We sell grounds-care machines through dealers to owners of large gardens, estates and small parks. They ask for a robotic lawn mower on tracks, for slopes and wet ground where wheeled robots slip, that can also do other work.

1. Volume is 4,000 a year. Parts and assembly should cost no more than 2,600 euros.
2. Cut at least 450 mm wide, at any height from 35 to 90 mm that the machine sets itself. No strip may stay uncut, straight ahead or in a turn.
3. Run on 36 V with up to 1,200 W of rated motor power, and mow for 2 hours on a charge.
4. Travel at 0.5 m/s or more, climb 30 degree grass slopes and take 50 mm steps.
5. Tow a 200 kg garden trailer by a 12 mm drop pin, 70 mm above the ground. The coupling sees 600 N on a slope and jerks of 2,000 N.
6. The mowing unit must come off and go on without tools, its electrical connection included, so that we can offer other attachments.
7. Stay within 1,450 mm long, 800 mm wide for garden gates, and 570 mm high. Weigh no more than 110 kg.
8. Charge over our existing floor pad. Its 550 W receiver is 230 x 226 x 7 mm and must ride 40 to 60 mm above the ground.
9. Find its way without a buried wire, under trees as well.
10. Live outdoors all season in rain, mud and clippings, to IP55.
11. Meet EN 50636-2-107. The blades must stand within 2 seconds of a stop, a lift or a tip.
12. A dealer must be able to change blades and tracks from outside with hand tools.

---

**What the slope and the trailer ask**

I plan on 96 kg: about 66 in a tracked core and 30 in the mowing deck. On 30 degrees the weight pulls back with 96 x 9.81 x 0.5 = 471 N, and rolling through grass adds perhaps 80 N. The trailer asks for 600 N. About 200 N of that is rolling, so the slope is near 12 degrees, where the machine itself adds 96 x 9.81 x 0.2 + 80 = 268 N. So the two tracks together need about 550 N to mow and 870 N to tow uphill.

**Where the cutting goes**

The deck could hang between the tracks. At the 800 mm limit, two 122 mm belts leave 556 mm, so a 450 mm cut would fit. But both belts would then run wholly outside the cut and flatten standing grass, and the core would have to be lifted to change the tool. I put the deck in front, on two casters. The belts' outer edges are 560 mm apart behind a 500 mm cut.

One large disc would be simplest. Two circles of 255 mm abreast need 255 mm of length; one disc of even 450 mm needs 195 more. The machine is 1,316 mm long with its towing tongue, so that makes 1,511 against 1,450.

**No strip between two cutters**

Two discs at one height must either keep apart or be staggered. Staggered circles must keep clear of each other, say by 6 mm, so their axes stand 261 mm apart. In some turn those axes sweep paths 261 mm apart, and 255 mm circles leave 6 uncut.

So the discs stand abreast, 245 mm apart, and their tip circles overlap by 10 mm. A 4 mm spacer lowers the right cutter, whose blades pass under the left ones with 4 - 0.8 = 3.2 mm between them. The motors need no phasing. The price is a 4 mm step in the lawn.

Each disc carries five swinging blades and sits directly on a 150 W motor at 3,000 rpm. Tip speed is 0.1275 x 314 = 40 m/s. Both motors hang from one 6 mm aluminium carrier on two 12 mm guide rods. A geared motor turns a Tr10 x 2 screw, which holds the height without a brake. The 7 kg carrier needs 69 N; the drive gives 400.

**Following the ground, and lifting**

The lifting frame tilts at 4 degrees a second, which moves the casters by only about 34 mm/s. That is too slow for bumps at walking pace. The deck therefore floats on parallel links 120 mm long, 31 mm up and down, and rolls 5 degrees each way on a spindle.

For lifting, a self-locking 2,000 N push rod pulls the frame's top back through 18 degrees. Its arm about the pivot is 179 mm with the deck down and 154 mm at the top, so it gives 358 and 309 N m. Even if the whole 30 kg sat at the casters' swivels it would need only 294 N x 0.489 m = 144 N m. The deck plate is aluminium, because the raised deck tips the core forward. For the same reason the tilt sensor keeps the deck down on slopes over 5 degrees, averaged over 3 seconds so that a step doesn't count.

**Tracks and their drive**

Each belt is rubber over endless aramid cords, driven by a nylon sprocket in front. Two motors in line with the sprockets would take 2 x 152 = 304 mm before any gearbox, and the chassis is 274 mm inside. A wider one would stay within 800 mm but push the belts further outside the cut. The 400 W motors therefore lie lengthwise and turn the corner through 50:1 worm gearboxes.

At an efficiency of 0.6 each gives 1.27 x 50 x 0.6 = 38 N m. On the cords' 98 mm radius that is 388 N a side, 776 N together, at 0.62 m/s. That covers mowing; towing uphill draws on the peak, so it is for short climbs only. The peak of 80 N m stays under the gearbox's 90. It puts 8,000 N on the hub key's 26 x 2.5 mm flank, or 123 MPa, where C45 yields at about 305. The belt then pulls with 816 N, and with the deck raised a sprocket may carry 471 N of weight: 942 N together. On the outer 6204 bearing that makes 942 x 69 / 23 = 2,830 N of its static rating of about 6,550 N, which leaves 3,720 N there, or 1,240 N at the sprocket, for the belt's preload and knocks. Spring brakes lock the tracks on a slope.

At that peak the belt pulls the idler forward with 2 x 816 = 1,632 N. The screw that clamps the idler may slip, so its yoke must carry all of this alone. The yoke is 6 mm S355: its web bends with 1,632 N x 65 mm / 4 = 26.5 N m, or 177 MPa, where 3 mm sheet would see about 740. The block that holds the yoke's screw is welded at one end only. It bends with 1,632 N x 35.5 mm = 58 N m, or 174 MPa, and is S355 too.

**What 4,000 a year pays for**

A pressed or cast chassis would need large tools. I use steel sheet, laser-cut, folded and welded; the floor and side walls are 3 mm S355. Moulds go where shape earns them: ASA for the core's shells and the deck's hood, polypropylene for the deck's pan and lower shell, glass-filled nylon for the track wheels. To serve the cost aim, core and deck use the same die-cast electronics box and the same motor board, so each is made 8,000 times a year.

**Power, leads and stopping**

Eighty 21700 cells give 36 V x 38.4 Ah = 1,382 Wh, an average of 691 W over two hours. The cutters' 300 W rating leaves 391 W for travel, electronics and losses.

At the electronics boxes the leads lie in split rubber grommets, so no plug has to pass a hole there. Within a box, plugs of different supplies differ in series or pin count. The bump strips and the lift sensor have a series to themselves, with two and three pins, so that no other lead can take their place and be misread. Six cameras back up two satellite antennas 398 mm apart.

The stop switch opens both the contactor and a run line; the tilt and lift sensors open the run line. The bridges then short the cutter motors. A cutter holds about 160 J, and at the motor's peak of 1.9 N m it stops in 2 x 160 / (314 x 1.9) = 0.54 s at best.

**Taking the deck off**

Four 16 mm pins on the lifting frame enter 17 mm holes in the deck's neck. Two hand-lifted latches drop into their grooves, and a floating plug mates on the way. With the deck's weight again taken at the casters, the upper pins pull with 294 x 467 / 93 = 1,476 N, or 738 N each. On the 10 mm groove that is 9 MPa.

**Building and servicing it**

The welded chassis takes the receiver and contactor, then the track frames and drives, the shelf with the push rod, and the lifting frame. The belts follow, levered on with the idler 20 mm forward; then come electronics and shells. The deck is built on its own plate and slid on, and the battery goes in last, under its hatch. Blades come off from below by one screw each. A belt is reached behind a side plate with four screws, and the idler is tensioned and clamped from outside.

**Checked against the brief**

1. Cost: not costed. Folded sheet, the shared box and the shared board serve it.
2. Cut: met. It is 500 mm wide, and both cutters cover 32 to 100 mm. The overlap holds in any turn; the 3.2 mm between the blades must be proved on toleranced parts.
3. Power: met, with 1,175 W of motors. Two hours: to be tested.
4. Speed: met, 0.62 m/s. Slope: the drives suffice, but with the deck on its casters the tracks need a friction of about 0.84 for the weight alone and 0.98 with the rolling, more than wet grass gives: missed. Springs must shift deck weight onto the tracks, but leave enough for a lifted deck to sink onto its stop, where the lift is sensed. Since all of it would still leave 551 / 816 = 0.68, the tilt sensor, averaged over 3 seconds here too, bars slopes above 10 degrees, which ask for (164 + 80) / 638 = 0.38, until a grip test sets the limit. Steps of 50 mm: missed going forwards. With the deck raised, its rear guards are only 33 mm off the ground. A catch must lock out the cutters and hold the raised deck at mid-float, for 33 + 31 = 64 mm, and level, as a roll of 5 degrees lowers a guard's outer end by 280 x 0.087 = 24 mm. Climbing a step forwards and backing up one are to be tested: the chassis's side walls clear just 50 mm, which leaves nothing for tracks that sink, so its ends must first be raised.
5. Towing: missed on grass slopes. The 600 N alone needs a friction of 0.95 under the core's weight, and the 870 N in all is above the drives' rated 776. Even 110 kg on the tracks needs (600 + 216 + 80) / 1,055 = 0.85: would a lighter load serve the buyer on slopes? Until one is proved, a switch at the drop pin must bar them. It still needs a place clear of the trailer's eye, and a way for its lead, since the core's rear grommet is full. The tongue sees about 64 MPa at 2,000 N; the path through the floor and side walls is to be tested.
6. Tool change: met, by latches and a self-mating plug.
7. Size: met, at 1,316 x 690 x 512 mm. Mass: not shown yet. The planned 96 kg leaves 14 kg for the springs, the catch and any ballast; the whole must be added up and weighed.
8. Charging: met. The receiver rides at 48 mm, and a full charge takes at least 2.5 hours.
9. Navigation: to be tested.
10. IP55, and a season in rain, mud and clippings: to be tested.
11. Safety standard and stopping time: to be tested.
12. Service: met for the blades. Levering the belts' 32 mm lugs over the idler is to be tested.

Other weak spots remain. The 4 mm frame plate must still be checked where the tension block's weld bends it with 58 N m. Heat on the motor board and the balance with the deck raised need trials, and the tail may need ballast. Leads of the same supply can still be exchanged, which misreads sensors, though not those for bumps and lifts.

**Not yet fit for slopes, steps and trailers**

The model below has no springs, catch, pin switch or raised chassis ends yet. All four hold up its release.

design.py (build123d, millimetres) builds the pieces and their assembly, and ends with product, the parts list, where each made piece names the folder of its shop programs. Its other words: bodies: what moves as one, the first standing still; joins: how the copies of a body hold; joints: a tree, each at 0 in the pose drawn; stops: copies that meet at the end of a range; loops: pins that close a linkage; couples: gears, screws, belts and cables; rolls: how it runs on the floor; cables: drawn only; order: each copy with the way it comes from, and how far; show: about six seconds of the product at work; along: threaded on before the wire is fixed; bends: pressed aside as the other moves; carries: the load of its use; yearly: how many are made in a year; spec: the ratings, loads, sizes and flows of such a product; drives: what moves each axis; unit: two parts of one bought reducer or screw. Part 1 of 4:

FILE: design.py
"""Tracked yard robot with a twin-disc mowing deck.

Pieces are drawn with X forward, Y left and Z up, from the floor midway between the track axles.
HEADING turns the whole machine to face -y.
"""
import functools
import math

from build123d import *


HEADING = Rot(0, 0, -90)
SIDES = (1, -1)  # left, right
WALL, DRAFT, SEAM, BOND = 3, 1.5, 0.4, 0.1  # moulded shells: wall, draft, gap between shells, glue line
INLAY = 1.6  # depth of the seat of a lens or panel
LIGHT, THIN, SHEET, PLATE, HEAVY = 1.5, 2, 3, 4, 6  # steel and aluminium sheet
WIPER_T, GASKET_T, GASKET_GAP = 2, 3, 2  # rubber sheet; foam, and what the lid squeezes it to
CLEAR = {3: 3.4, 4: 4.5, 5: 5.5, 6: 6.6, 8: 9, 10: 11}  # clearance holes to ISO 273
CLINCH = {4: 5.4, 5: 6.4, 6: 8.7}  # holes for self-clinching nuts and standoffs
PILOT, SMALL_PILOT, BOSS = 3.3, 2.8, 8.5  # for 4.2 and 3.5 thread-forming screws
PIN_PLAY = 1.2  # end play of the pins in welded and folded forks

# Tracks
AXLE_X, AXLE_Z, TRACK_Y, BELT_W = 182, 113, 219, 122
BELT_IN, BELT_CORDS, BELT_CARCASS, BELT_OUT = 96, 98, 107, 113  # radii round the end wheels
BELT_BLOCKS, SPROCKET_PINS, TREAD_DRAFT = 24, 11, 20
CORD_PLY = (110, 1.2)  # width and thickness of the cords in the belt
LUG_H, LUG_GAP = 32, 46  # the belt's two rows of guide and drive lugs
WHEEL_W, WHEEL_WALL = 40, 3.2
DRIVE_PIN, DRIVE_PIN_PCD = (26, 34), 165  # diameter and reach
ROLLER_R, ROLLER_X = 42, (-33, 53)
ROLLER_Z = AXLE_Z - BELT_IN + ROLLER_R
FRAME_GAP = 72  # between the track frame's plates
FRAME_IN, FRAME_OUT = TRACK_Y - FRAME_GAP / 2, TRACK_Y + FRAME_GAP / 2
POSTS, POST_D = [(-58, 160), (58, 160), (10, 98)], 22
TENSION_X, TENSION_Z, TENSION_BLOCK, YOKE_X = -49, 118, (10, FRAME_GAP - 1, 20), -75
IDLER_TRAVEL = (-10, 20)  # back to tension the belt, forward to lever it on
YOKE_PLAY = 1  # between the yoke and the inner frame plate
IDLER_Y, IDLER_AXLE_L = TRACK_Y + YOKE_PLAY / 2, FRAME_GAP - YOKE_PLAY - 2 * HEAVY
SIDE_PLATE, SIDE_PLATE_Y, SIDE_PLATE_Z = (470, 105), 275, 115
SIDE_SCREWS = [(x, SIDE_PLATE_Z + z) for x in (-131, 131) for z in (-35, 35)]

# Track drives
SHAFT_D, KEY_W, KEYS = 20, 6, [(60, 110), (196, 228)]
SHAFT_Y, HUB_FACE, HUB_END, HUB_PCD = (50, 234.5), TRACK_Y - WHEEL_WALL / 2, 235, 54
BEARING_Y = (143, 166)  # inner faces of the two 6204
GEAR_RATIO, GEAR_PCD, SPIGOT_D, WORM_Y, WORM_Z, MOTOR_FACE = 50, 85, 56, 82, 163, 114

# Tub
TUB_Y, BELLY_Z, TUB_REAR, TUB_FRONT, TUB_TOP = 140, 55, -296, 247, 292
TUB_IN = TUB_Y - SHEET
WELL_X, WELL_Z = (-248, -72), 111
SHELF_X, SHELF_Z, SHELF_SCREWS = (-48, 137), 296, [(-28, 272), (92, 272)]
NOSE_FLOOR, GLAND = 205, (-100, 226)  # the wall behind the tool frame, and where the tool cable passes it
ANCHOR, ARM_PIN, EYE_W = (10, 264), (262, 264), 20  # the push rod's two eyes
PUSH_ROD_L, PUSH_STROKE = 125, 54  # from its eye to its end, and to where it bottoms in its case
HITCH_PIN, HITCH_Z = -348, 70  # the pin drops in behind the fascia
WING_SCREWS, COVER_SCREWS = [(-162, 167), (61, 170)], [(-136, 161), (150, 161)]
WING_TOP = TUB_TOP + HEAVY
PANEL_SCREWS = [(-205, 268), (30, 254), (190, 262)]
FASCIA_SCREWS = [(s * 64, z) for s in SIDES for z in (209, 275)]
COIL_X, COIL_T, COIL_SCREWS = -130, 7, [(-232, 100), (-28, 100)]
CONTACTOR, FUSE, FOOT_PITCH = (20, 0), (-160, 255), 76  # on the floor; on the left side, under the hatch
DRAINS = [(-272, 0), (222, 0)]
SPEAKER_Z, MOTOR_BOLTS = 160, 31

# Core body
BODY_Y, NOSE_X, TAIL_X = 149, 224, -320
CROWN = [(-330, 332, 308), (-252, 361, 334), (-157, 381, 351), (-61, 394, 362), (20, 402, 368), (120, 408, 371), (232, 410, 372)]  # x, crest, side edge
HATCH_X, HATCH_Z = (-252, -61), (325, 356.5)
HATCH_RISE = (HATCH_Z[1] - HATCH_Z[0]) / (HATCH_X[1] - HATCH_X[0])
SEAL_X, SEAL_Y, SEAL_W = (-248.6, -70), 130.5, 5  # middle line and width of the hatch's gasket
MAGNETS, MAGNET_T, MAIN_SWITCH = [(-235, 118), (-87, 118)], 3, (-108, -117)  # on the ledge under the hatch
NOSE_MOUTH = [(137, 270), (135, 349), (100, 380, 12), (50, 388, 60)]
STRIP = [(98, 144.5, 1), (110, 136.5, 4), (203, 136.5, 4), (218, 144.5, 1)]
STRIP_WINDOW = (116, 198, 138.5, 142)
SCOOP = [(-50, 128, 3), (-32, 92, 14), (8, 92, 20), (66, 128, 2)]
BEACON, BEACON_Z = (56, 46), (397, 414)
STOP_X, STOP_PAD, STOP_SEAT, STOP_TRAVEL = -276, (-321, -259, 31), 326, 4
STOP_RIM = STOP_SEAT + STOP_TRAVEL + 1
POD_Z, POD_Y = 281, 241
POD_PLAN = [(-15, 120), (-15, 230, 5), (27, POD_Y, 20), (153, POD_Y, 14), (221, 156, 4), (221, 120)]
POD_CHAMFER = [(-30, 315.5), (27, POD_Z)]
ANTENNA, ANTENNA_Z, ANTENNA_PCD, ANTENNA_BASE = (35, 199), 355, 39, (52, 12)
POD_CAMERA, POD_LAMP, POD_SENSOR, POD_BULGE = (110, 311), (72, 311), (55, 311), 54
POD_FLOOR_SCREWS, RAIL_SCREWS = [(60, 212), (118, 200)], [(-125, 198), (-45, 201)]
WHIP, WHIP_TOP, WHIP_LEAD = (-187, 165), 512, (-187, 268)
FASCIA_X, FASCIA_TOP, WING_X = -333, 305, -223
FASCIA_EDGE = [(225, 330), (225, 264), (172, 262, 10), (150, 225, 20), (143, 150, 20), (120, 108, 8)]
INSERT = [(76, 200, 6), (98, 158, 6), (78, 116, 6)]
TAIL_LAMP = [(150, 283, 3), (160, 274, 3), (197, 279, 3), (197, 292, 3), (156, 292, 3)]
TAIL_WINDOW = (160, 192, 281.5, 288.5)
REAR_LAMP, REAR_CAMERA_Z, CAMERA_BASE = (-42, 42, 211, 230, 6), 253, 64

# Battery and electronics
BATTERY, BATTERY_LID, BATTERY_X, BATTERY_PEGS, PEG_L = (166, 208, 192), 26, -160, [(0, 70)], 12
HANDLE_SCREWS, BATTERY_PLUG = [(-20, 40)], (52, 55)
BATTERY_EAR, EAR_TAB_W, EAR_Z = (-198, 118), 28, WELL_Z + BATTERY[2] - WALL  # its ears are screwed to tabs of the tub
EAR_SLEEVE = (6.2, 10, WALL, 15, 1)  # bore, outside, length, flange and its thickness
BOX, BOX_WALL = (150, 230, 46), 3
BOX_EARS, BOX_LID_SCREWS = [(x, 123) for x in (-50, 50)], [(x, 108.5) for x in (-68.5, 68.5)]
BOARD, BOARD_Y, BOARD_Z, BOARD_HOLES = (112, 96), 50, 10, [(x, 43) for x in (-51, 51)]
PORT_X, PHASE_X, PORT_Z, LINK_PLUGS = 42, 18, 24, (26, 18, -9)  # the plugs and terminals on the boards
MINUS_TERMINAL = (25.2, 9.5)  # on the motor board, beside the shunts' return
MODEM, MODEM_AT = (60, 40, 16), (60, -32.5)  # on the lid of the core's box, under the plastic cover
GROMMET_W, GROMMET_Z, GROMMET_PITCH, GROMMET_HOLES = 168, 24, 13, 12
PARTING_Z = (GROMMET_Z + BOX[2]) / 2  # between the halves of a grommet
LEAD = 3.4  # the thinnest cable that passes a grommet
LEADS = {("core", -1): {0: LEAD, 1: 4, 2: 4, 3: LEAD, 4: 4, 5: 6, 6: 6, 7: 8, 8: 5, 9: 5, 10: 5, 11: 8}, ("core", 1): {0: LEAD, 1: 4, 2: LEAD, 3: 4, 4: 4, 5: LEAD, 6: 9},
         ("deck", -1): {1: LEAD, 2: LEAD, 3: LEAD, 4: LEAD, 5: LEAD, 6: 9, 7: 6, 8: 4, 9: 5, 10: 4, 11: 6}, ("deck", 1): {1: LEAD, 2: 4, 3: LEAD, 4: LEAD}}  # box and end: each hole's cable

# Tool frame and neck
PIVOT, PITCH_RANGE, PIVOT_D = (289, 85), 18, 16
UPRIGHT, UPRIGHT_Y, UPRIGHT_Z = 30, 110, (62, 250)
TOOL_PINS, TOOL_PIN_D = (135, 228), 16
CROSS_Z, CROSS_D, CROSS_WALL = 195, 24, 3.5
NECK_X, NECK_Y, NECK_Z, NECK_FRONT = 311, 128, (105, 338), 342
LATCH_X, LATCH_GROOVE = NECK_X + PLATE, (10, 3.8)  # diameter and width
HANDLE_X, HANDLE_Y, HANDLE_TOP, HANDLE_D = 329, 40, 394, 16
CHEEK_X, CHEEK_Y, CHEEK_Z, LATCH_SCREW_Z = 341, 98, (273, 328), 315
LINK_X, LINK_L, LINK_Z, LINK_Y, LINK_TOP, LINK_LOW = 357, 120, (218, 286), 44, 22, 14
FORK_Y = LINK_Y + 1.5  # inside of the lugs and of the coupler
FLOAT_RANGE, ROLL_RANGE, ROLL_Z, ROLL_D = 15, 5, 252, 30
ROLL_BUSH, ROLL_TUBE_D, ROLL_TUBE_L = (34, 20, 42, 2), 42, 57  # the bush's outside, length, flange and its thickness
ROLL_ARM, PIN_D = 50, 12
FLOAT_SENSOR, SENSOR_D, SENSOR_L = (LINK_X + LINK_L - 22, LINK_Z[0] - LINK_LOW), 12, 30  # the lower link's edge sweeps its face
COUPLER_X, TOWER_X, TOWER_Y = 502, (504.2, 554.2), 40
TOWER_SCREWS = [(TOWER_X[0] - 11, 43), (TOWER_X[1] + 11, 43)]
SOCKET, PLUG_BRACKET_X = (68, 252), 301
GAITER_Z = (186, 327)

# Deck
DECK_PLAN = [(369, 298, 72), (890, 298, 124)]
SKIRT, SKIRT_Z, STEP_Z, SHOULDER_Z, SHOULDER_FALL, HOOD_Z = 22, (101, 131), 171, 253, 0.022, 277
DECK_Z = 162  # underside of the deck plate, which is aluminium so that the core outweighs the raised deck
DECK_TOP = DECK_Z + HEAVY
CORE_BOX, DECK_BOX = (32, 0, SHELF_Z), (757, 0, DECK_TOP)
BUMPER_D, BUMPER_Z, BUMPER_END, FLANGE_Z = 28, 92, 195, 95
BUMPER_PLAN = [(343, 331, 100), (938, 331, 150)]  # centre line
HOOD_ROWS = [  # z, rear, front, half width at the rear and at the front corner, radii there
    (293, 406, 809, 243, 188, 50, 68), (305, 414, 801, 225, 167, 48, 60), (333, 431, 778, 189, 108, 42, 34),
    (370, 453, 748, 152, 88, 32, 24), (425, 488, 706, 112, 66, 20, 14)]
HOOD_ROOF = [(420, 409, 116), (490, 412, 113), (560, 407, 109), (630, 392, 104), (700, 371, 99), (770, 346, 94), (830, 321, 90)]  # x, height, half width
HOOD_SCREWS = [(626, 192)]
HOOD_PANEL = [(776, 71, 6), (803, 100, 6), (830, 100.5)]
MOUTH_Y = 102
GRIP_PLAN = [(447, 330), (448, 290, 6), (469, 261, 14), (678, 228, 34), (741, 290, 6), (742, 330)]
GRIP_POCKET = [(467, 340), (467, 269, 8), (680, 236, 24), (717, 275, 8), (717, 340)]
GRIP_WINDOW, GRIP_SOLE, SILL_Z = (494, 687, 214), 4, 171.5
GRIP_CAP_Z, GRIP_CAP = (254, 248), (14, 8)  # the caps' outlines, over the rear and the front foot
GRIP_FIELD = [(400, 292), (418, 264, 20), (447, 253, 20), (768, 207, 10), (838, 250), (792, 284), (722, 229, 30), (678, 223, 34), (464, 257, 14), (440, 292)]  # sunk in the shoulder round the grip
GRIP_FEET, SILL_SCREWS = [(483, 281), (698, 281)], [(530, 280), (596, 276)]
PANEL_X, PANEL_Y = 828, 172
HEADLAMP = [(33, 187, 1.5), (149, 187, 5), (149, 214, 5), (70, 215, 5)]
FRONT_CAMERA_Z, CAMERA_FLOOR = 247, 880
RAIN_X, RAIN_SENSOR = 839, (10, 26, 1.5)
SONAR_POCKET = [(694, 260), (694, 142, 7), (723, 113, 7), (850, 113), (850, 260)]
SONAR_Z, SONAR_SEAM = 324, [(694, 186, 8), (683, 164, 8), (683, 122, 10), (780, 104, 12), (797, 120, 10), (786, 162, 12), (749, 180, 30)]
BAR_X, BAR_FEET = 864, [(848, 135)]  # the bar that carries the cameras and the front panel
BAR_SCREWS = [(s * y, z) for s in SIDES for y, z in ((17, 205), (160, 222))]
PAN_SCREWS = [(420, 55), (405, 225), (655, 222), (660, 110)]
SKID_X, SKID_Y, SKID_PITCH = 595, 304, 58
SKID_SCREWS = [(SKID_X + (k - 2.5) * SKID_PITCH, SKID_Y) for k in range(6)]
COMB_SCREWS, GUARD_SCREWS = [(907, 24), (907, 88), (907, 152)], [(367, 205), (367, 240)]
RIM_SCREWS, RIM_SLEEVE = SKID_SCREWS + COMB_SCREWS + GUARD_SCREWS, 7  # sleeves carry their pull through the rubber
STRIP_LEAD, STRIP_Z = (790, 276), 86
CASTER, CASTER_TRAIL, CASTER_R, CASTER_BOLTS = (778, 165), 38, 62.5, 27

# Cutters
CUTTER_X, CUT_W, CUT_Z, CUT_RANGE = 535, 500, 60, (30, 102)
CUT_LAP, BLADE_STEP = 10, 4  # the tip circles overlap, and the right cutter's blades pass under the left one's
DISC_D, DISC_BORE, DISC_T, DISC_DISH, BLADE_PCD, CAP_PCD, BLADES = 206, 22, 2, 18, 185, 36, 5
BLADE, BLADE_TIP = (45, 18, 0.8), (CUT_W + CUT_LAP) / 4
CUTTER_Y = BLADE_TIP - CUT_LAP / 2
FENCE_W, FENCE_ARM = 210, (88, 140)  # the arm's width at the cup and at the bend
BLADE_Z = CUT_Z + BLADE_STEP / 2  # of the left cutter; the cut height lies midway between the two
DISC_Z = BLADE_Z + 1
CUTTER_SPACER, SPACER_KEYWAY = (12.5, 24), (5, 8)  # bore and outside; width and reach from the axis
HUB_WASHER_T = 3  # it spans the hub's bore
CUP_D, CUP_Z, CUP_PCD, CUTTER_PCD = 94, (102, 207), 113, 70
ROD_X, ROD_Y, ROD_D, LINEAR_L, STOP_RING = 622, 58, 12, 57, 3
CARRIER_TOP = CUP_Z[1] + HEAVY
LINEAR_PCD, NUT_PCD, GEARMOTOR_PITCH = 32, 28, 28
BRIDGE_Z = DECK_TOP + STOP_RING + LINEAR_L + CUT_RANGE[1] - CUT_RANGE[0]

# ---------------------------------------------------------------- drawing aids
X, Y, Z = Vector(1, 0, 0), Vector(0, 1, 0), Vector(0, 0, 1)
CUT, KEEP = Mode.SUBTRACT, Mode.INTERSECT
AT = {"z": lambda u, v, w: Vector(u, v, w), "y": lambda u, v, w: Vector(u, w, v), "x": lambda u, v, w: Vector(w, u, v)}


def both(half):
    """A plan outline from the corners of its left half, rear first."""
    return [*half, *((x, -y, *r) for x, y, *r in reversed(half) if y)]


def across(half):
    """An end view from the corners of its left half."""
    return [*half, *((-y, z, *r) for y, z, *r in reversed(half) if y)]


def rect(u0, u1, v0, v1, r=0):
    return [(u0, v0, r), (u1, v0, r), (u1, v1, r), (u0, v1, r)]


def polar(r, degrees, u=0, v=0):
    return u + r * math.cos(math.radians(degrees)), v + r * math.sin(math.radians(degrees))


def circle_of(d, count, start=0, u=0, v=0):
    return [polar(d / 2, start + 360 * k / count, u, v) for k in range(count)]


def corners(points):
    for a, b, c in zip([points[-1], *points], points, [*points[1:], points[0]]):
        p = Vector(*b[:2])
        yield p, (p - Vector(*a[:2])).normalized(), (Vector(*c[:2]) - p).normalized(), b[2] if len(b) > 2 else 0


def inset(points, t):
    """The outline moved inward by t, its radii with it."""
    hand = math.copysign(1, sum(a[0] * b[1] - a[1] * b[0] for a, b in zip(points, [*points[1:], points[0]])))
    moved = []
    for p, come, go, r in corners(points):
        q = p + Z.cross(come + go) * (hand * t / (1 + come.dot(go)))
        moved.append((q.X, q.Y, r and max(r - t * math.copysign(1, hand * come.cross(go).Z), 0.6)))
    return moved


def ring(points, level=0, axis="z", slope=0):
    """A closed wire through corners (u, v, radius), square to an axis; slope lifts it along u."""
    def at(p):
        return AT[axis](p.X, p.Y, level + slope * p.X)

    turns = []
    for p, come, go, r in corners(points):
        half = math.acos(max(-1, min(1, come.dot(go)))) / 2
        run = r * math.tan(half)
        turns.append((p - come * run, r and p + (go - come).normalized() * (r / math.cos(half) - r), p + go * run, r))
    edges = []
    for (a, mid, b, r), following in zip(turns, [*turns[1:], turns[0]]):
        if r:
            edges.append(Edge.make_three_point_arc(at(a), at(mid), at(b)))
        if (following[0] - b).length > 1e-6:
            edges.append(Edge.make_line(at(b), at(following[0])))
    return Wire(edges)


def shape(points):
    """The outline as a face for a sketch."""
    face = Face(ring(points))
    return face if face.normal_at().Z > 0 else -face


def stack(rows, axis="z", smooth=False):
    """A loft through rows of (level, outline) or (level, outline, slope)."""
    return Solid.make_loft([ring(points, level, axis, *slope) for level, points, *slope in rows], ruled=not smooth)


def prism(points, start, end, axis="z", draft=0):
    """The outline drawn from start to end along an axis; it narrows by the draft on its way."""
    if draft:
        return stack([(start, inset(points, 0)), (end, inset(points, abs(end - start) * math.tan(math.radians(draft))))], axis)
    return Solid.extrude(Face(ring(points, start, axis)), AT[axis](0, 0, end - start))


def block(x0, x1, y0, y1, z0, z1):
    return Solid.make_box(abs(x1 - x0), abs(y1 - y0), abs(z1 - z0), Plane((min(x0, x1), min(y0, y1), min(z0, z1))))


def peg(at, way, d, length, draft=0):
    """A round boss or hole from a point along a direction; it narrows by the draft on its way."""
    plane = Plane(at, z_dir=way)
    if draft:
        return Solid.make_cone(d / 2, d / 2 - length * math.tan(math.radians(draft)), length, plane)
    return Solid.make_cylinder(d / 2, length, plane)


def holes(spots, d, start, end, axis="z", draft=0):
    return [peg(AT[axis](u, v, start), AT[axis](0, 0, end - start), d, abs(end - start), draft) for u, v in spots]


def pairs(spots):
    """Each plan position on the left and on the right."""
    return [(x, s * y) for x, y in spots for s in SIDES]


def turned(profile):
    """A solid of revolution about Z from corners (radius, z)."""
    return Solid.revolve(Face(ring(profile, 0, "y")), 360, Axis.Z)


def folded(path, t, r=None):
    """The section of a sheet of thickness t whose middle follows the path, with bends of inner radius r."""
    r, line = r or t, [Vector(*p) for p in path]
    ways = [(b - a).normalized() for a, b in zip(line, line[1:])]
    faces = []
    for side in SIDES:
        face = []
        for p, come, go in zip(line, [ways[0], *ways], [*ways, ways[-1]]):
            q, turn = p + Z.cross(come + go) * (side * t / 2 / (1 + come.dot(go))), come.cross(go).Z
            face.append((q.X, q.Y, 0 if abs(turn) < 1e-9 else r + t * (turn * side < 0)))
        faces.append(face)
    return faces[0] + faces[1][::-1]


def flipped(solid):
    return solid.mirror(Plane.XZ)


def twin(*solids):
    """Features of the left side, and their mirror images on the right."""
    return [*solids, *map(flipped, solids)]


def other_hand(part):
    with BuildPart() as p:
        add(part)
        mirror(about=Plane.XZ, mode=Mode.REPLACE)
    return p.part


# ---------------------------------------------------------------- skins: each gives its body, less t all round
@functools.cache
def crown(t):
    """The core's domed top, with a bevel along each side."""
    sections = []
    for x, crest, edge in CROWN:
        shoulder = Vector(x, 134 - t / 2, edge + 12 - t)
        foot = Vector(x, 160, edge - 14 - 1.5 * t)
        left = [shoulder, foot, Vector(x, 160, 250)]
        right = [Vector(p.X, -p.Y, p.Z) for p in left]
        line = left + right[::-1]
        sections.append(Wire([Edge.make_three_point_arc(right[0], (x, 0, crest - t), shoulder), *(Edge.make_line(a, b) for a, b in zip(line, line[1:]))]))
    return Solid.make_loft(sections)


CORE_PLAN = both([(TAIL_X, BODY_Y, 98), (NOSE_X, BODY_Y, 4)])
BEACON_PLAN = both([(-BEACON[0] / 2, 10, 3), (-14, BEACON[1] / 2, 3), (14, BEACON[1] / 2, 3), (BEACON[0] / 2, 10, 3)])


@functools.cache
def core_skin(t):
    """Upright walls under the crown, a bevel round the tail, and the brow set back over the neck."""
    eaves = inset(both([(TAIL_X + 0.8, BODY_Y - 0.8, 98), (NOSE_X - 5, BODY_Y - 5, 4)]), t)
    walls = stack([(TUB_TOP - (t > 0) * 2, inset(CORE_PLAN, t)), (416 - t / 2, eaves, 0.3), (446 - t / 2, inset(eaves, 40), 0.3)])
    recess = both([(204, 94, 14), (240, 146), (300, 146)])
    bevel = both([(166, 84, 30), (236, 150), (300, 150)])
    brow = stack([(270, inset(recess, 4 - t)), (394 - t / 2, inset(recess, -t)), (420 - t / 2, inset(bevel, -t))])
    return (walls & crown(t)).cut(brow)


@functools.cache
def cover_skin(t):
    """The core's skin with its finger recesses, the hatch's pocket, and the seats of stop button and beacon."""
    finger = [(-240, 170), (-222, 135, 4), (-132, 135, 4), (-112, 170)]
    seat = rect(-350, STOP_PAD[1] + 1, -STOP_PAD[2] - 1, STOP_PAD[2] + 1, 9)
    return core_skin(t).cut(*twin(prism(inset(finger, -t), 314 - t, 400, draft=-2)), prism(inset(seat, -t), STOP_SEAT - t, 400, draft=-2),
                            prism(inset(BEACON_PLAN, -t - 0.2), BEACON_Z[0] - t, 420, draft=-3), above_hatch(SEAM + t))


def above_hatch(gap):
    """What the hatch takes of the skin, grown fore, aft and downward by gap."""
    (x0, x1), (z0, z1) = HATCH_X, HATCH_Z
    return prism([(x0 - gap, z0 - gap * (1 + HATCH_RISE)), (x1 + gap, z1 - gap * (1 - HATCH_RISE)), (x1 + gap + 1.5, 420), (x0 - gap - 2, 420)], -170, 170, "y")


LEDGE_Z = HATCH_Z[0] - SEAM - HATCH_RISE * HATCH_X[0]  # where the ledge's plane would pass x = 0
LEDGE_UP = Vector(-HATCH_RISE, 0, 1).normalized()
SEAL_LINE = rect(*SEAL_X, -SEAL_Y, SEAL_Y, 8)


def on_ledge(x, y, up=0):
    """A place on the sloping ledge under the hatch."""
    return Pos(x, y, LEDGE_Z + HATCH_RISE * x) * Rot(0, -math.degrees(math.atan(HATCH_RISE)), 0) * Pos(0, 0, up)


def nose_mouth():
    return prism(across(NOSE_MOUTH), 185, 260, "x")


@functools.cache
def pod_skin(t):
    """The left pod: upright walls, a bevel all round, a roof that falls to the rear, and the antenna's pedestal."""
    plan = inset(POD_PLAN, t)
    body = stack([(POD_Z - 2 * (t > 0), plan), (323 - t / 2, inset(plan, 1.4), 0.1), (343 - t, inset(plan, 15 - t / 3), 0.085)])
    bulge = peg((POD_CAMERA[0], POD_Y - 1.6 - t, POD_CAMERA[1]), -Y, POD_BULGE - 2 * t, 16)
    return body.fuse(peg((*ANTENNA, 322), Z, 54 - 2 * t, ANTENNA_Z - 322 - t, DRAFT), bulge)


@functools.cache
def rail_skin(t):
    """The left carrying rail, which hooks in to the body behind."""
    plan = [(-279, 138), (WING_X + 4, 208, 2), (40, 221), (40, 186), (-208, 183, 16), (-208, 138)]
    top = [(-275, 139), (WING_X + 6, 201, 2), (38, 212), (38, 190), (-212, 187, 20), (-212, 139)]
    return stack([(255 - t, inset(plan, t - 1.2)), (314 - t / 2, inset(plan, t), 0.075), (322 - t, inset(top, t * 0.7), 0.075)])


FASCIA_PLAN = both([(FASCIA_X, 110, 18), (-243, 206, 12), (-190, 213)])


@functools.cache
def fascia_skin(t):
    plan = inset(FASCIA_PLAN, t)
    lean = [(x + 7 * (x < -300), y, r) for x, y, r in plan]
    body = stack([(95, lean), (FASCIA_TOP - 1 - t / 2, plan, 0.02), (FASCIA_TOP + 6 - t, inset(plan, 6), 0.02)])
    return body.cut(prism(inset(rect(-50, 50, 207, 269, 10), -t), FASCIA_X + 9 + t, FASCIA_X - 5, "x", -15))


@functools.cache
def neck_skin(t):
    def section(y, eave, top, flat):
        return across([(y - t + 2, 260 - t), (y - t, eave - t / 2), (flat - t / 2, top - t)])

    body = stack([(215, section(121, 328, 355, 80)), (262, section(128, 339, 370, 84)), (300, section(132, 340, 373, 86)), (360, section(132, 340, 375, 86))], "x")
    side = prism([(220 + t, 250), (351 - t, 250), (348 - t, 344 - t / 2), (322 - t / 2, 384 - t), (224 + t, 384)], -150, 150, "y")
    pad = prism(rect(297 + t, 343 - t, t - 135.6, 135.6 - t, 1), 260 - t, 338 - t, draft=1.4)
    return (body & side).fuse(pad).cut(prism(inset(both([(260, 40, 8), (284, 60, 8), (380, 60)]), -t), NECK_Z[1] + WALL - t, 400, draft=-6))


def deck_plan(out):
    """The deck's plan, grown by out; the step round it is deeper in front and shallower behind."""
    (x0, y0, r0), (x1, y1, r1) = DECK_PLAN
    step = min(max(out, 0), 16) / 16
    return both([(x0 - out + 4 * step, y0 + out, r0 + out), (x1 + out + 11 * step, y1 + out, r1 + out + 4 * step)])


def hood_plan(row, t=0):
    z, rear, front, wide, narrow, r0, r1 = row
    return inset(both([(rear, wide, r0), (front, narrow, r1)]), t)


@functools.cache
def deck_skin(t):
    """Skirt, step, wall, and the shoulder that rises to the hood's foot."""
    return stack([
        (SKIRT_Z[1] - 2 * (t > 0), inset(deck_plan(SKIRT), t)), (148 - t / 4, inset(deck_plan(SKIRT - 0.5), t)), (161 - 0.8 * t, inset(deck_plan(16), 0.7 * t)),
        (STEP_Z - 0.6 * t, inset(deck_plan(0), t)), (SHOULDER_Z - 0.65 * t, inset(deck_plan(0), 2 + t), -SHOULDER_FALL), (HOOD_Z - t, hood_plan(HOOD_ROWS[0], t / 4 - 8))])


def grip_pockets(t):
    return twin(prism(inset(GRIP_POCKET, -t), SILL_Z - t * (SILL_Z - DECK_TOP) / WALL, 300, draft=-DRAFT))


@functools.cache
def panel_skin(t):
    """The deck's skin with the brow over the stereo camera."""
    front = across([(84, 230, 3), (54, 269, 5)])
    brow = stack([(PANEL_X - 4, inset(across([(97, 222, 3), (57, 272, 5)]), t)), (889 - t, inset(front, t))], "x")
    return deck_skin(t).fuse(brow).cut(prism(inset(across([(72, 236, 2), (50, 263, 3)]), -t), CAMERA_FLOOR - t, 895, "x", -8))


@functools.cache
def hood_roof(t):
    sections = []
    for x, z, half in HOOD_ROOF:
        left = [Vector(x, half - t / 2, z - 3 - 1.05 * t), Vector(x, half + 190, z - 163 - 1.5 * t)]
        right = [Vector(p.X, -p.Y, p.Z) for p in left]
        line = left + right[::-1]
        sections.append(Wire([Edge.make_three_point_arc(right[0], (x, 0, z + 1 - 1.05 * t), left[0]), *(Edge.make_line(a, b) for a, b in zip(line, line[1:]))]))
    return Solid.make_loft(sections)


@functools.cache
def hood_skin(t):
    foot = stack([(HOOD_Z - 5 * (t > 0), hood_plan(HOOD_ROWS[0], t - 0.6)), (293 - t / 2, hood_plan(HOOD_ROWS[0], t)), *((row[0] - 0.7 * t, hood_plan(row, 0.75 * t)) for row in HOOD_ROWS[1:])])
    trim = block(380, 850, -300, 300, 320, 450).cut(hood_roof(t))
    pad = stack([(290, rect(409 + t, 470, t - 114, 114 - t, 8)), (338 - t / 2, rect(411 + t, 470, t - 112, 112 - t, 8)), (352 - t, rect(422 + t / 2, 470, t - 104, 104 - t, 8))])
    floor = [(712, 262), (718, 172, 7), (768, 124, 7), (852, 121), (852, 262)]
    pocket = stack([(302 - t, inset(floor, -t / 3)), (312 - t, inset(SONAR_POCKET, -t)), (372, inset(SONAR_POCKET, -4 - t))])
    return foot.cut(trim).fuse(pad).cut(*twin(pocket))


def hood_mouth():
    return prism(across([(MOUTH_Y + 1.5, 260), (MOUTH_Y, 332, 8)]), 395, 440, "x")


def hood_front(t):
    """All that lies behind the hood's flat front, less t."""
    face = [(row[2] - 0.75 * t, row[0] - 0.7 * t) for row in HOOD_ROWS[1:4]]
    return prism([(700, 270), (HOOD_ROWS[0][2] + 0.86 - t, 270), (HOOD_ROWS[0][2] - t, HOOD_ROWS[0][0] - t / 2), *face, (700, face[-1][1])], -120, 120, "y")


# ---------------------------------------------------------------- moulded shells of the core
def well(x, y, floor, top, d, hole=None):
    """A sunk screw seat: its outside, and its hollow with the screw's hole."""
    head = 1.75 * d + 0.6
    return peg((x, y, floor), Z, head + 4, top - floor, -0.75), [peg((x, y, floor + WALL), Z, head, top - floor + 9, -0.75), peg((x, y, floor - 1), Z, hole or CLEAR[d], WALL + 2)]


def pod_lead_notches():
    return twin(prism([(84, 285), (86, 312, 4), (116, 312, 4), (118, 285)], 140, 155, "y"))


def battery_opening():
    """The hole in the ledge, which leaves a pad in each corner for a magnet."""
    (x0, x1), side, pad = (SEAL_X[0] + 3, SEAL_X[1] - 3), SEAL_Y - 3, BATTERY[1] / 2 + 2
    return both([(x0, pad, 3), (-224, pad, 3), (-224, side, 3), (-122, side, 3), (-122, pad, 3), (x1, pad, 3)])


def make_top_cover():
    with BuildPart() as p:
        add(cover_skin(0))
        add(cover_skin(WALL), mode=CUT)
        add([nose_mouth(), prism(battery_opening(), STOP_SEAT - 8, HATCH_Z[1] + 2), *holes([MAIN_SWITCH], 17.5, 335, 355)], mode=CUT)
        # seats and windows of the light strips, and the outlines sunk in the crown
        add(twin(prism(STRIP, 360, 400, draft=-1).cut(crown(INLAY))), mode=CUT)
        add(twin(prism(rect(*STRIP_WINDOW, 1), 368, 400, draft=-1)), mode=CUT)
        add(twin(prism(SCOOP, 360, 410, draft=-2).cut(prism(inset(SCOOP, 6), 360, 410, draft=2)).cut(crown(1.4))), mode=CUT)
        add(twin(prism([(-54, 72), (30, 72), (84, 126), (92, 126), (32, 67), (-54, 67)], 360, 412, draft=-1).cut(crown(0.8))), mode=CUT)
        add(twin(prism([(76, 42), (178, 118), (182, 114), (80, 38)], 360, 415, draft=-1).cut(crown(0.8))), mode=CUT)
        # ears for the screws
        for x, y in COVER_SCREWS:
            add(twin(prism(rect(x - 8, x + 8, BODY_Y - 2, y + 8, 1), TUB_TOP, TUB_TOP + WALL, draft=2)))
        add(pod_lead_notches(), mode=CUT)
        add(holes(pairs(COVER_SCREWS), CLEAR[5], TUB_TOP - 1, TUB_TOP + WALL + 1), mode=CUT)
        add(holes([(STOP_X, 0)], 16.3, STOP_SEAT - 5, STOP_SEAT + 1), mode=CUT)
        add(holes([(0, 0)], 8, BEACON_Z[0] - 5, BEACON_Z[0] + 1), mode=CUT)
    return p.part


def make_hatch():
    with BuildPart() as p:
        add(core_skin(0))
        add(core_skin(WALL), mode=CUT)
        add(above_hatch(0), mode=KEEP)
        under = core_skin(WALL / 2)
        for x in (-215, -170, -125):
            add(prism(rect(x - 1, x + 1, -112, 112), 400, 340, draft=0.5).cut(crown(9)) & under)
        # the rib that presses the gasket, and the magnets' bosses
        tip = LEDGE_Z + GASKET_GAP
        outside, inside = (stack([(tip - (s < 0), inset(SEAL_LINE, -0.7 * s), HATCH_RISE), (tip + 42 + (s < 0), inset(SEAL_LINE, -1.15 * s), HATCH_RISE)]) for s in SIDES)
        add(outside.cut(inside) & under)
        for spot in pairs(MAGNETS):
            seat = on_ledge(*spot, 2 * MAGNET_T)
            foot = seat.position - Z * 2
            add((peg(foot, Z, 11, 32, -1) & under).cut(seat * peg((0, 0, 0), -Z, 20, 5)))
            add(peg(foot, Z, 7.6, 32, 1) & core_skin(WALL - 0.3), mode=CUT)
    return p.part


def make_hatch_gasket():
    """Drawn flat; it lies on the sloping ledge."""
    half = (SEAL_X[1] - SEAL_X[0]) / 2 * math.hypot(1, HATCH_RISE)
    line = rect(-half, half, -SEAL_Y, SEAL_Y, SEAL_LINE[0][2])
    with BuildPart() as p:
        with BuildSketch():
            add(shape(inset(line, -SEAL_W / 2)))
            add(shape(inset(line, SEAL_W / 2)), mode=CUT)
        extrude(amount=GASKET_T)
    return p.part


@functools.cache
def make_light_strip_left():
    with BuildPart() as p:
        add(prism(inset(STRIP, 0.2), 360, 400, draft=0.6))
        add(crown(-0.4), mode=KEEP)
        add(crown(INLAY - BOND), mode=CUT)
    return p.part


def make_light_strip_right():
    return other_hand(make_light_strip_left())


def beacon_skin(t):
    z0, z1 = BEACON_Z
    return stack([(z0 - t, inset(BEACON_PLAN, t)), (z1 - 5 - t / 2, inset(BEACON_PLAN, 1 + t)), (z1 - t, inset(BEACON_PLAN, 7 + t / 2))])


def make_beacon_lens():
    with BuildPart() as p:
        add(beacon_skin(0))
        add(beacon_skin(2), mode=CUT)
    return p.part


def stop_skin(t):
    x0, x1, half = STOP_PAD
    plan = inset(rect(x0, x1, -half, half, 8), t)
    return stack([(STOP_RIM - t, plan), (454 - t / 2, inset(plan, 1), 0.33), (457 - t, inset(plan, 3.5), 0.33)])


def make_stop_button():
    with BuildPart() as p:
        add(stop_skin(0))
        add(stop_skin(2.5), mode=CUT)
        add(peg((STOP_X, 0, STOP_SEAT + 16), Z, 13.6, 30, -1) & stop_skin(1))
        add(peg((STOP_X, 0, STOP_SEAT + 16), Z, 10.4, 6, 1.5), mode=CUT)
        add(peg((STOP_X, 0, STOP_SEAT + 22), Z, 10, 3), mode=CUT)  # seat on the switch's plunger
        add(peg((STOP_X, 0, STOP_SEAT + 24), Z, 9, 20, 1) & stop_skin(2.4), mode=CUT)
    return p.part


SIDE_PANEL = [(-288, 200, 4), (-288, 284.5, 4), (203, 284.5), (205, TUB_TOP - SEAM), (NOSE_X, TUB_TOP - SEAM), (NOSE_X + 1, 278, 20), (271, 243, 12), (273, 213, 4),
              (250, 213, 6), (208, 238, 60), (-205, 244, 70), (-275, 200, 6)]


def side_panel_skin(t):
    outline = inset(SIDE_PANEL, t)
    body = stack([(TUB_Y - (t > 0), outline), (BODY_Y - t, inset(outline, 0.5))], "y")
    return body.cut(*[peg((x, TUB_Y + WALL - t, z), Y, 10 + 2 * t, 12, -3) for x, z in PANEL_SCREWS])


@functools.cache
def make_side_panel_left():
    with BuildPart() as p:
        add(side_panel_skin(0))
        add(side_panel_skin(WALL), mode=CUT)
        add(holes(PANEL_SCREWS, CLEAR[5], TUB_Y - 1, BODY_Y, "y"), mode=CUT)
        add(holes([WHIP_LEAD], 8, TUB_Y, BODY_Y + 1, "y"), mode=CUT)
    return p.part


def make_side_panel_right():
    return other_hand(make_side_panel_left())


def over_pod_chamfer(gap):
    (x0, z0), (x1, z1) = POD_CHAMFER
    return prism([(x0, z0 - gap), (x1 + 19, z1 - 11.5 - gap), (260, z1 - 11.5 - gap), (260, 400), (x0, 400)], 100, 300, "y")


def pod_relief():
    """Where the pod lies against the cover."""
    return prism([(BODY_Y + 1.8, 270), (BODY_Y - 0.7, 370), (100, 370), (100, 270)], -40, 240, "x")


def pod_well():
    return well(*WING_SCREWS[1], WING_TOP, 360, 6, 8.2)  # round a steel sleeve, which takes the screw's pull


POD_HOLES = [(POD_CAMERA, 20), (POD_LAMP, 10), (POD_SENSOR, 4)]


@functools.cache
def make_pod_left(drilled=True):
    with BuildPart() as p:
        add(pod_skin(0))
        add(pod_skin(WALL), mode=CUT)
        add(over_pod_chamfer(0), mode=KEEP)
        add(pod_relief(), mode=CUT)
        seat, hollow = pod_well()
        add(seat & pod_skin(1))
        add(hollow, mode=CUT)
        studs = circle_of(ANTENNA_PCD, 3, 90, *ANTENNA)
        add(holes(studs, 6, ANTENNA_Z - 2, ANTENNA_Z - 12, draft=1))
        add(holes(studs, 2.2, ANTENNA_Z - 13, ANTENNA_Z + 1, draft=-0.55), mode=CUT)
        add(holes([ANTENNA], 14, ANTENNA_Z + 1, ANTENNA_Z - 4), mode=CUT)
        if drilled:
            add([peg((x, POD_Y + 1, z), -Y, d, 8) for (x, z), d in POD_HOLES], mode=CUT)
    return p.part


def make_pod_right(drilled=True):
    return other_hand(make_pod_left(drilled))


@functools.cache
def make_pod_floor_left():
    with BuildPart() as p:
        add(prism(inset(POD_PLAN, WALL + 0.3), POD_Z, POD_Z + 2.5, draft=2))
        add(prism(rect(30, 230, BODY_Y + 0.5, 260), POD_Z - 1, POD_Z + 3, draft=2), mode=KEEP)
        add(holes(POD_FLOOR_SCREWS, BOSS, POD_Z + 1, TUB_TOP, draft=1))
        add(holes(POD_FLOOR_SCREWS, SMALL_PILOT, TUB_TOP + 1, POD_Z + 1.2), mode=CUT)
    return p.part


def make_pod_floor_right():
    return other_hand(make_pod_floor_left())


RAIL_FOOT = [(-290, 259), (26, 281.5)]


def rail_underside():
    return prism([(-310, 230), (-310, RAIL_FOOT[0][1]), *RAIL_FOOT, (60, RAIL_FOOT[1][1]), (60, 230)], 100, 300, "y")


def rail_side():
    """The rail's side view: it falls to the rear, and runs in under the pod."""
    return prism([*RAIL_FOOT, (26, 330), (-290, 330)], 100, 300, "y").cut(
        over_pod_chamfer(SEAM) & prism([(-16, 260), (60, 260), (60, 340), (-18.5, 340)], 90, 310, "y"))

def rail_reliefs():
    """Where the rail passes the cover, the side panel and the wing plate."""
    under = WING_TOP + 0.3
    return [prism(inset(CORE_PLAN, -1.6), 250, 340, draft=DRAFT), prism(rect(-300, -200, 100, BODY_Y + 1.4), 250, 286.5, draft=DRAFT),
            prism([(-209, 250), (-208, under), (-148, under), (-147, 250)], 140, 192, "y")]


@functools.cache
def make_rail_left():
    with BuildPart() as p:
        add(rail_skin(0))
        add(rail_skin(WALL), mode=CUT)
        add(rail_side(), mode=KEEP)
        add(rail_reliefs(), mode=CUT)
        for spot in RAIL_SCREWS:
            add(holes([spot], BOSS, WING_TOP, 325, draft=-1)[0] & rail_skin(1))
            add(peg((*spot, TUB_TOP), Z, PILOT + 0.2, 30, 0.55) & rail_skin(WALL - 0.4), mode=CUT)
    return p.part


def make_rail_right():
    return other_hand(make_rail_left())


def tail_lamp_seat(gap, draft):
    return prism(inset(TAIL_LAMP, gap), -235, -320, "x", draft)


def fascia_wells():
    depth = TUB_REAR - FASCIA_X + 4
    return ([peg((TUB_REAR, y, z), -X, 11.6, depth, -0.75) for y, z in FASCIA_SCREWS],
            [peg((TUB_REAR - WALL, y, z), -X, 7.6, depth, -0.75) for y, z in FASCIA_SCREWS] + holes(FASCIA_SCREWS, CLEAR[4], TUB_REAR + 1, TUB_REAR - 5, "x"))


def fascia_room():
    """What the fascia's top leaves free for the cover and the rails."""
    return [prism(inset(CORE_PLAN, -SEAM), 285, 320), *twin(prism([(-281, 138), (-216, 213), (-180, 213), (-180, 138)], 285, 320))]


def make_fascia():
    seats, hollows = fascia_wells()
    with BuildPart() as p:
        add(fascia_skin(0))
        add(fascia_skin(WALL), mode=CUT)
        add(prism(across(FASCIA_EDGE), WING_X, FASCIA_X - 5, "x", 1), mode=KEEP)
        add(fascia_room(), mode=CUT)
        add([seat & fascia_skin(1) for seat in seats])
        add(hollows, mode=CUT)
        add(prism(across(INSERT), -318, -345, "x", -1).cut(fascia_skin(INLAY)), mode=CUT)
        add(twin(tail_lamp_seat(0, -0.6).cut(fascia_skin(INLAY)), prism(rect(*TAIL_WINDOW, 1), -250, -290, "x", -1)), mode=CUT)
        add(holes([(s * CAMERA_BASE / 2, REAR_CAMERA_Z) for s in SIDES], 17, -318, -330, "x"), mode=CUT)
        add(prism(inset(rect(*REAR_LAMP), 3), -318, -330, "x", -1), mode=CUT)
    return p.part


def make_fascia_insert():
    with BuildPart() as p:
        add(prism(inset(across(INSERT), 0.1), -318, -345, "x", 1))
        add(fascia_skin(-1), mode=KEEP)
        add(fascia_skin(INLAY - BOND), mode=CUT)
        add(prism(rect(-16, 16, 110, 128, 2), -318, -345, "x", -1), mode=CUT)  # finger notch
    return p.part


@functools.cache
def make_tail_lens_left():
    with BuildPart() as p:
        add(tail_lamp_seat(-0.2, 0.6))
        add(fascia_skin(-0.5), mode=KEEP)
        add(fascia_skin(INLAY - BOND), mode=CUT)
    return p.part


def make_tail_lens_right():
    return other_hand(make_tail_lens_left())


def make_rear_lens():
    with BuildPart() as p:
        add(prism(rect(*REAR_LAMP), FASCIA_X + 9 - BOND, FASCIA_X + 6, "x", 5))
    return p.part


def battery_plan(t):
    return inset(rect(-BATTERY[0] / 2, BATTERY[0] / 2, -BATTERY[1] / 2, BATTERY[1] / 2, 12), t)


def battery_skin(t, lid=False):
    height = BATTERY[2]
    if lid:
        return prism(battery_plan(t), height - (t > 0), height + BATTERY_LID - t, draft=2)
    return prism(battery_plan(t), height + 3 * (t > 0), t, draft=1)


def make_battery_case():
    x, y, half, wall, top = BATTERY_EAR[0] - BATTERY_X, BATTERY_EAR[1], EAR_TAB_W / 2 + 3, BATTERY[1] / 2, BATTERY[2]
    with BuildPart() as p:
        add(battery_skin(0))
        add(prism(battery_plan(1.7), BATTERY[2], BATTERY[2] + 2, draft=2))  # tongue for the lid's weld
        add(holes(pairs(BATTERY_PEGS), 13.5, 1, -PEG_L, draft=4))  # locate it in the well
        # an ear between two gussets on each side
        add(twin(prism(rect(x - half - 2, x + half + 2, wall - 2, y + 8, 1), top, top - WALL, draft=2)))
        for u in (x - half, x + half):
            add(twin(stack([(top - WALL + 0.5, rect(u - 1.1, u + 1.1, wall - 2, y + 7)), (top - 27, rect(u - 0.8, u + 0.8, wall - 2, wall - 1))])))
        add(holes(pairs([(x, y)]), EAR_SLEEVE[1] + 0.3, top + 1, top - WALL - 1), mode=CUT)
        add(battery_skin(WALL), mode=CUT)
        add(holes(pairs(BATTERY_PEGS), 8, WALL + 1, 2.5 - PEG_L, draft=4), mode=CUT)
    return p.part


def make_battery_lid():
    top = BATTERY[2] + BATTERY_LID
    with BuildPart() as p:
        add(battery_skin(0, True))
        add(battery_skin(WALL, True), mode=CUT)
        add(prism(battery_plan(1.55), BATTERY[2] - 1, BATTERY[2] + 2.2, draft=2), mode=CUT)
        add(holes(pairs(HANDLE_SCREWS), BOSS, top - 2, top - 14, draft=1))
        add(holes(pairs(HANDLE_SCREWS), PILOT, top + 1, top - 12), mode=CUT)
        add(holes([BATTERY_PLUG], 24.2, top + 1, top - 4), mode=CUT)
    return p.part


# ---------------------------------------------------------------- moulded shells of the neck and the deck
def neck_openings():
    """Cut from below: the skirt's lower edge, the open front, and the way out for push rod and cable."""
    return [prism([(205, 240), (205, 311), (272, 273), (365, 273), (365, 240)], -150, 150, "y"),
            prism(across([(130.6, 250), (128.7, 336, 2)]), 338, 365, "x"), prism(across([(112, 250), (108, 322, 8)]), 205, 232, "x")]


def make_neck_cover():
    with BuildPart() as p:
        add(neck_skin(0))
        add(neck_skin(WALL), mode=CUT)
        add(neck_openings(), mode=CUT)
        add(twin(prism(rect(LATCH_X - 0.7, LATCH_X + SHEET + 1.2, 76, 140), 339, 385, draft=-1)), mode=CUT)  # latch slots
        add(holes(pairs([(HANDLE_X, HANDLE_Y)]), CLEAR[6], NECK_Z[1] - 1, NECK_Z[1] + 5), mode=CUT)
    return p.part


def gaiter_skin(t):
    x0, folds, pitch = LATCH_X, 4, 22
    rows = []
    for k in range(2 * folds + 1):
        dip = 7 * (k % 2)
        rows.append((x0 + k * pitch / 2 + (k == 2 * folds) * (t > 0), inset(rect(dip - 95, 95 - dip, GAITER_Z[0] + dip / 3, GAITER_Z[1] - dip, 14 - dip / 2), t)))
    return stack(rows, "x")


def make_gaiter():
    with BuildPart() as p:
        add(gaiter_skin(0))
        add(gaiter_skin(1.8), mode=CUT)
        add(prism(rect(-94, 94, GAITER_Z[0] + 0.5, GAITER_Z[1] - 1, 13.5), LATCH_X, LATCH_X + 1.5, "x").cut(prism(rect(-84, 84, GAITER_Z[0] + 7, GAITER_Z[1] - 13, 8), LATCH_X - 1, LATCH_X + 3, "x")))  # bonding flange
    return p.part


def shell_openings():
    """The mouth for the links, the front panel's gap, and the opening under the hood."""
    return [prism(rect(340, 460, -MOUTH_Y, MOUTH_Y), STEP_Z - 2.5, 300, draft=-1), prism(rect(PANEL_X, 930, -PANEL_Y, PANEL_Y), STEP_Z + 0.3, 300, draft=-0.6),
            prism(hood_plan(HOOD_ROWS[0], 38), HOOD_Z - 6, HOOD_Z + 1, draft=-2)]


def make_deck_shell():
    with BuildPart() as p:
        add(deck_skin(0).cut(*grip_pockets(0)))
        add(deck_skin(WALL).cut(*grip_pockets(WALL)), mode=CUT)
        add(shell_openings(), mode=CUT)
        add(twin(prism(GRIP_FIELD, 236, 280, draft=-1).cut(deck_skin(1))), mode=CUT)
        add(holes(pairs(HOOD_SCREWS), BOSS, HOOD_Z - 2, HOOD_Z - 15, draft=1))
        add(holes(pairs(HOOD_SCREWS), SMALL_PILOT, HOOD_Z + 1, HOOD_Z - 13), mode=CUT)
        add(holes(pairs(GRIP_FEET + SILL_SCREWS), CLEAR[5], SILL_Z + 1, DECK_TOP - 1), mode=CUT)
    return p.part


def grip_foot(x, y):
    """A sole behind each leg of the grip, between two gussets that keep its nut from turning."""
    wall = DECK_PLAN[0][1] + 1.5
    body = stack([(wall, rect(x - 7.4, x + 7.4, SILL_Z, SILL_Z + 40)), (y - 9, rect(x - 7, x + 7, SILL_Z, SILL_Z + 22))], "y")
    return body.cut(prism(rect(x - 4.35, x + 4.35, SILL_Z + GRIP_SOLE, SILL_Z + 60), y - 10, wall + 1, "y", 0.6)) & deck_skin(-1.5)


def grip_side():
    """The grip's side view, with the window for the hand."""
    x0, x1, top = GRIP_WINDOW
    foot = SILL_Z + 2
    edge = [(440, 290), (440, foot + 14), (456, foot), (x0 + 0.5, foot), (x0 + 1.5, top, 3), (x1 - 1.5, top, 3), (x1 - 0.5, foot), (716, foot), (750, foot + 28), (750, 290)]
    return prism(edge, 200, 340, "y")


def grip_caps(depth):
    """The outlines of the caps over the grip's feet, sunk in its face."""
    w, h = GRIP_CAP
    return [prism(rect(x - w / 2, x + w / 2, z - h / 2, z + h / 2, h / 2 - 0.1), 270, 300, "y").cut(deck_skin(depth - WALL - BOND)) for (x, _), z in zip(GRIP_FEET, GRIP_CAP_Z)]


@functools.cache
def make_grip_left():
    """The yellow carrying handle that bridges the shell's pocket."""
    with BuildPart() as p:
        add(prism(GRIP_PLAN, 160, 290))
        add(deck_skin(-WALL - BOND), mode=KEEP)
        add(deck_skin(-BOND), mode=CUT)
        add(grip_side(), mode=KEEP)
        add(grip_caps(0.6), mode=CUT)  # moulded in with the grip
        add([grip_foot(*spot) for spot in GRIP_FEET])
        add(holes(GRIP_FEET, CLEAR[5], SILL_Z, SILL_Z + GRIP_SOLE + 1), mode=CUT)
    return p.part


def make_grip_right():
    return other_hand(make_grip_left())


def headlamp_seat(gap, draft):
    return prism(inset(HEADLAMP, gap), 880, 895, "x", draft)


RAIN_AT, RAIN_WAY = Vector(RAIN_X, 0, 271.35), Vector(0.046, 0, 1).normalized()  # on the brow


def make_front_panel(drilled=True):
    with BuildPart() as p:
        add(prism(rect(SEAM - PANEL_Y, PANEL_Y - SEAM, STEP_Z + 0.5, 300), PANEL_X + SEAM - 1.4, 895, "x", 0.6) & block(PANEL_X + SEAM, 900, -200, 200, 100, 320))
        add(panel_skin(0), mode=KEEP)
        add(panel_skin(WALL), mode=CUT)
        add(twin(headlamp_seat(0, -1).cut(deck_skin(INLAY)), headlamp_seat(3, -1)), mode=CUT)
        add(holes([(s * CAMERA_BASE / 2, FRONT_CAMERA_Z) for s in SIDES], 17, CAMERA_FLOOR - 5, CAMERA_FLOOR + 1, "x"), mode=CUT)
        for spot in BAR_SCREWS:
            add(holes([spot], BOSS - 0.8, BAR_X + SHEET, 895, "x", -1)[0] & deck_skin(1))
            add(holes([spot], PILOT + 0.15, BAR_X, 885.5, "x", 0.55), mode=CUT)
        if drilled:
            add(peg(RAIN_AT + RAIN_WAY, -RAIN_WAY, 5, WALL + 3), mode=CUT)
    return p.part


@functools.cache
def make_headlamp_lens_left():
    with BuildPart() as p:
        add(headlamp_seat(0.1, 1))
        add(deck_skin(-0.6), mode=KEEP)
        add(deck_skin(INLAY - BOND), mode=CUT)
    return p.part


def make_headlamp_lens_right():
    return other_hand(make_headlamp_lens_left())


def hood_wells():
    return [well(x, y, HOOD_Z, 325, 4) for x, y in pairs(HOOD_SCREWS)]


SONAR_AT, SONAR_WAY = Vector(708, 126.9, SONAR_Z), Vector(1, 1, 0.094).normalized()


def make_hood(drilled=True):
    with BuildPart() as p:
        add(hood_skin(0))
        add(hood_skin(WALL), mode=CUT)
        add(hood_mouth(), mode=CUT)
        add(prism(both(HOOD_PANEL), 270, 345, draft=-0.6).cut(hood_front(INLAY)), mode=CUT)
        add(twin(prism(SONAR_SEAM, 296, 360, draft=-0.6).cut(prism(inset(SONAR_SEAM, 1), 296, 360, draft=0.6)).cut(hood_skin(0.8))), mode=CUT)
        for seat, hollow in hood_wells():
            add(seat & hood_skin(1.5))
            add(hollow, mode=CUT)
        if drilled:
            add(twin(peg(SONAR_AT + SONAR_WAY, -SONAR_WAY, 8, 8)), mode=CUT)
    return p.part


def make_hood_panel():
    with BuildPart() as p:
        add(prism(inset(both(HOOD_PANEL), 0.1), HOOD_Z + 0.3, 345, draft=0.6))
        add(hood_front(-0.6), mode=KEEP)
        add(hood_front(INLAY - BOND), mode=CUT)
    return p.part


@functools.cache
def pan_skin(t):
    low, ledge = SKIRT_Z
    skirt = stack([(low - (t > 0), inset(deck_plan(SKIRT), t - 0.6)), (ledge - t, inset(deck_plan(SKIRT), t + 0.2))])
    return skirt.fuse(prism(deck_plan(-7 - t), ledge - 5, DECK_Z - t, draft=3))


def caster_bolts():
    return [(x + u * CASTER_BOLTS, y + v * CASTER_BOLTS) for x, y in pairs([CASTER]) for u in SIDES for v in SIDES]


def box_ears(at):
    return [(at[0] + x, y) for x, y in pairs(BOX_EARS)]


def rim_ribs():
    """A cross rib through each boss of the rim, from the skirt up to the roof."""
    low, ribs = SKIRT_Z[0], []
    for spots, turn, wall in ((SKID_SCREWS, 90, 16), (COMB_SCREWS, 0, 27), (GUARD_SCREWS, 180, 12)):
        rib = stack([(low, rect(-wall, 22, -0.6, 0.6)), (DECK_Z - 2, rect(-wall - 16, 22, -1.15, 1.15))])
        ribs += [Pos(x, y) * Rot(0, 0, turn) * rib & pan_skin(WALL / 2) for x, y in spots]
    return twin(*ribs)


def make_pan():
    rim = pairs(RIM_SCREWS)
    with BuildPart() as p:
        add(pan_skin(0))
        add(pan_skin(WALL), mode=CUT)
        add(holes(rim, BOSS + 0.5, SKIRT_Z[1] - 2, SKIRT_Z[0], draft=1))
        add(rim_ribs())
        add(holes(rim, PILOT + 0.15, SKIRT_Z[0] - 1, SKIRT_Z[1] - WALL - 1, draft=0.55), mode=CUT)
        with BuildSketch(Plane.XY.offset(DECK_Z + 1)):
            with Locations(*pairs([(CUTTER_X, CUTTER_Y)])):
                Circle(CUP_D / 2 + 5)
            with Locations(*pairs([CASTER])):
                RectangleRounded(80, 80, 8)
            with Locations(*pairs([(ROD_X, ROD_Y), *TOWER_SCREWS])):
                Circle(6.5)
            with Locations(*pairs(PAN_SCREWS + BAR_FEET + GRIP_FEET)):
                Circle(CLEAR[5] / 2)
            with Locations(*pairs([STRIP_LEAD])):
                Circle(3)
            with Locations(*pairs(SILL_SCREWS), *box_ears(DECK_BOX)):
                Circle(4.8)  # room for the deck plate's nuts
        extrude(amount=-WALL - 2, mode=CUT)
    return p.part


def bumper_path():
    """The bumper's centre line, from its left rear end round the front to its right rear end."""
    line = ring(both(BUMPER_PLAN), BUMPER_Z).cut(block(300, 400, -BUMPER_END, BUMPER_END, 0, 200))
    return Wire(line.edges())


def along_bumper(section):
    """A section (outward, z) swept along the bumper's centre line."""
    return Solid.sweep(Plane((BUMPER_PLAN[0][0], BUMPER_END, BUMPER_Z), x_dir=-X, z_dir=Y) * section, bumper_path())


def make_bumper():
    with BuildSketch() as section:
        Circle(BUMPER_D / 2)
        add(shape(rect(-44, 0, FLANGE_Z - BUMPER_Z, SKIRT_Z[0] - BUMPER_Z)))
        add(shape(rect(-0.5, 4.5, -20, 2)), mode=CUT)  # takes the contact strips
    with BuildPart() as p:
        add(along_bumper(section.face()))
        add(holes(pairs(RIM_SCREWS), RIM_SLEEVE - 0.5, FLANGE_Z - 1, SKIRT_Z[0] + 1), mode=CUT)
        add(twin(prism(rect(STRIP_LEAD[0] - 2.5, STRIP_LEAD[0] + 2.5, 300, 332), 70, STRIP_Z + 4, draft=1)), mode=CUT)  # the strips' leads
    return p.part


def make_comb():
    """Teeth under the front of the bumper, which keep feet and twigs out."""
    (_, half, r), nose = DECK_PLAN[1], DECK_PLAN[1][0] + 13
    plan = both([(600, half, 0), (nose, half, r + 6)])
    base, tip = FLANGE_Z - WALL, 44
    seats = [(nose, y, 0) for y in range(-160, 161, 16)]
    seats += [(*(polar(r + 6, s * a, nose - r - 6, s * (half - r - 6))), s * a) for a in range(4, 70, 7) for s in SIDES]
    with BuildPart() as p:
        add(prism(inset(plan, -14), FLANGE_Z, base, draft=2))
        add(prism(inset(plan, 15), FLANGE_Z + 1, base - 1, draft=-2), mode=CUT)
        add(prism(rect(500, 812, -400, 400), FLANGE_Z + 1, base - 1, draft=-2), mode=CUT)
        tooth = stack([(base + 1, rect(-13, 12, -1.6, 1.6)), (tip + 14, rect(-12.5, -1, -1.2, 1.2)), (tip, rect(-12, -7, -1, 1))])
        add([Pos(x, y) * Rot(0, 0, a) * tooth for x, y, a in seats])
        add(holes(pairs(COMB_SCREWS), CLEAR[4], FLANGE_Z + 1, base - 1), mode=CUT)
    return p.part


# ---------------------------------------------------------------- tracks
BELT_PITCH = (4 * AXLE_X + 2 * math.pi * BELT_CORDS) / BELT_BLOCKS


def on_belt(run):
    """The place of the belt's section so far along its cords: X runs on, Z points outward from the end wheels' axles."""
    straight, bend = 2 * AXLE_X, math.pi * BELT_CORDS
    lap, run = divmod(run % (2 * straight + 2 * bend), straight + bend)
    turn = math.degrees(min(run, bend) / BELT_CORDS)
    return Rot(0, 180 * lap, 0) * Pos(AXLE_X - max(run - bend, 0), 0, 0) * Rot(0, turn, 0)
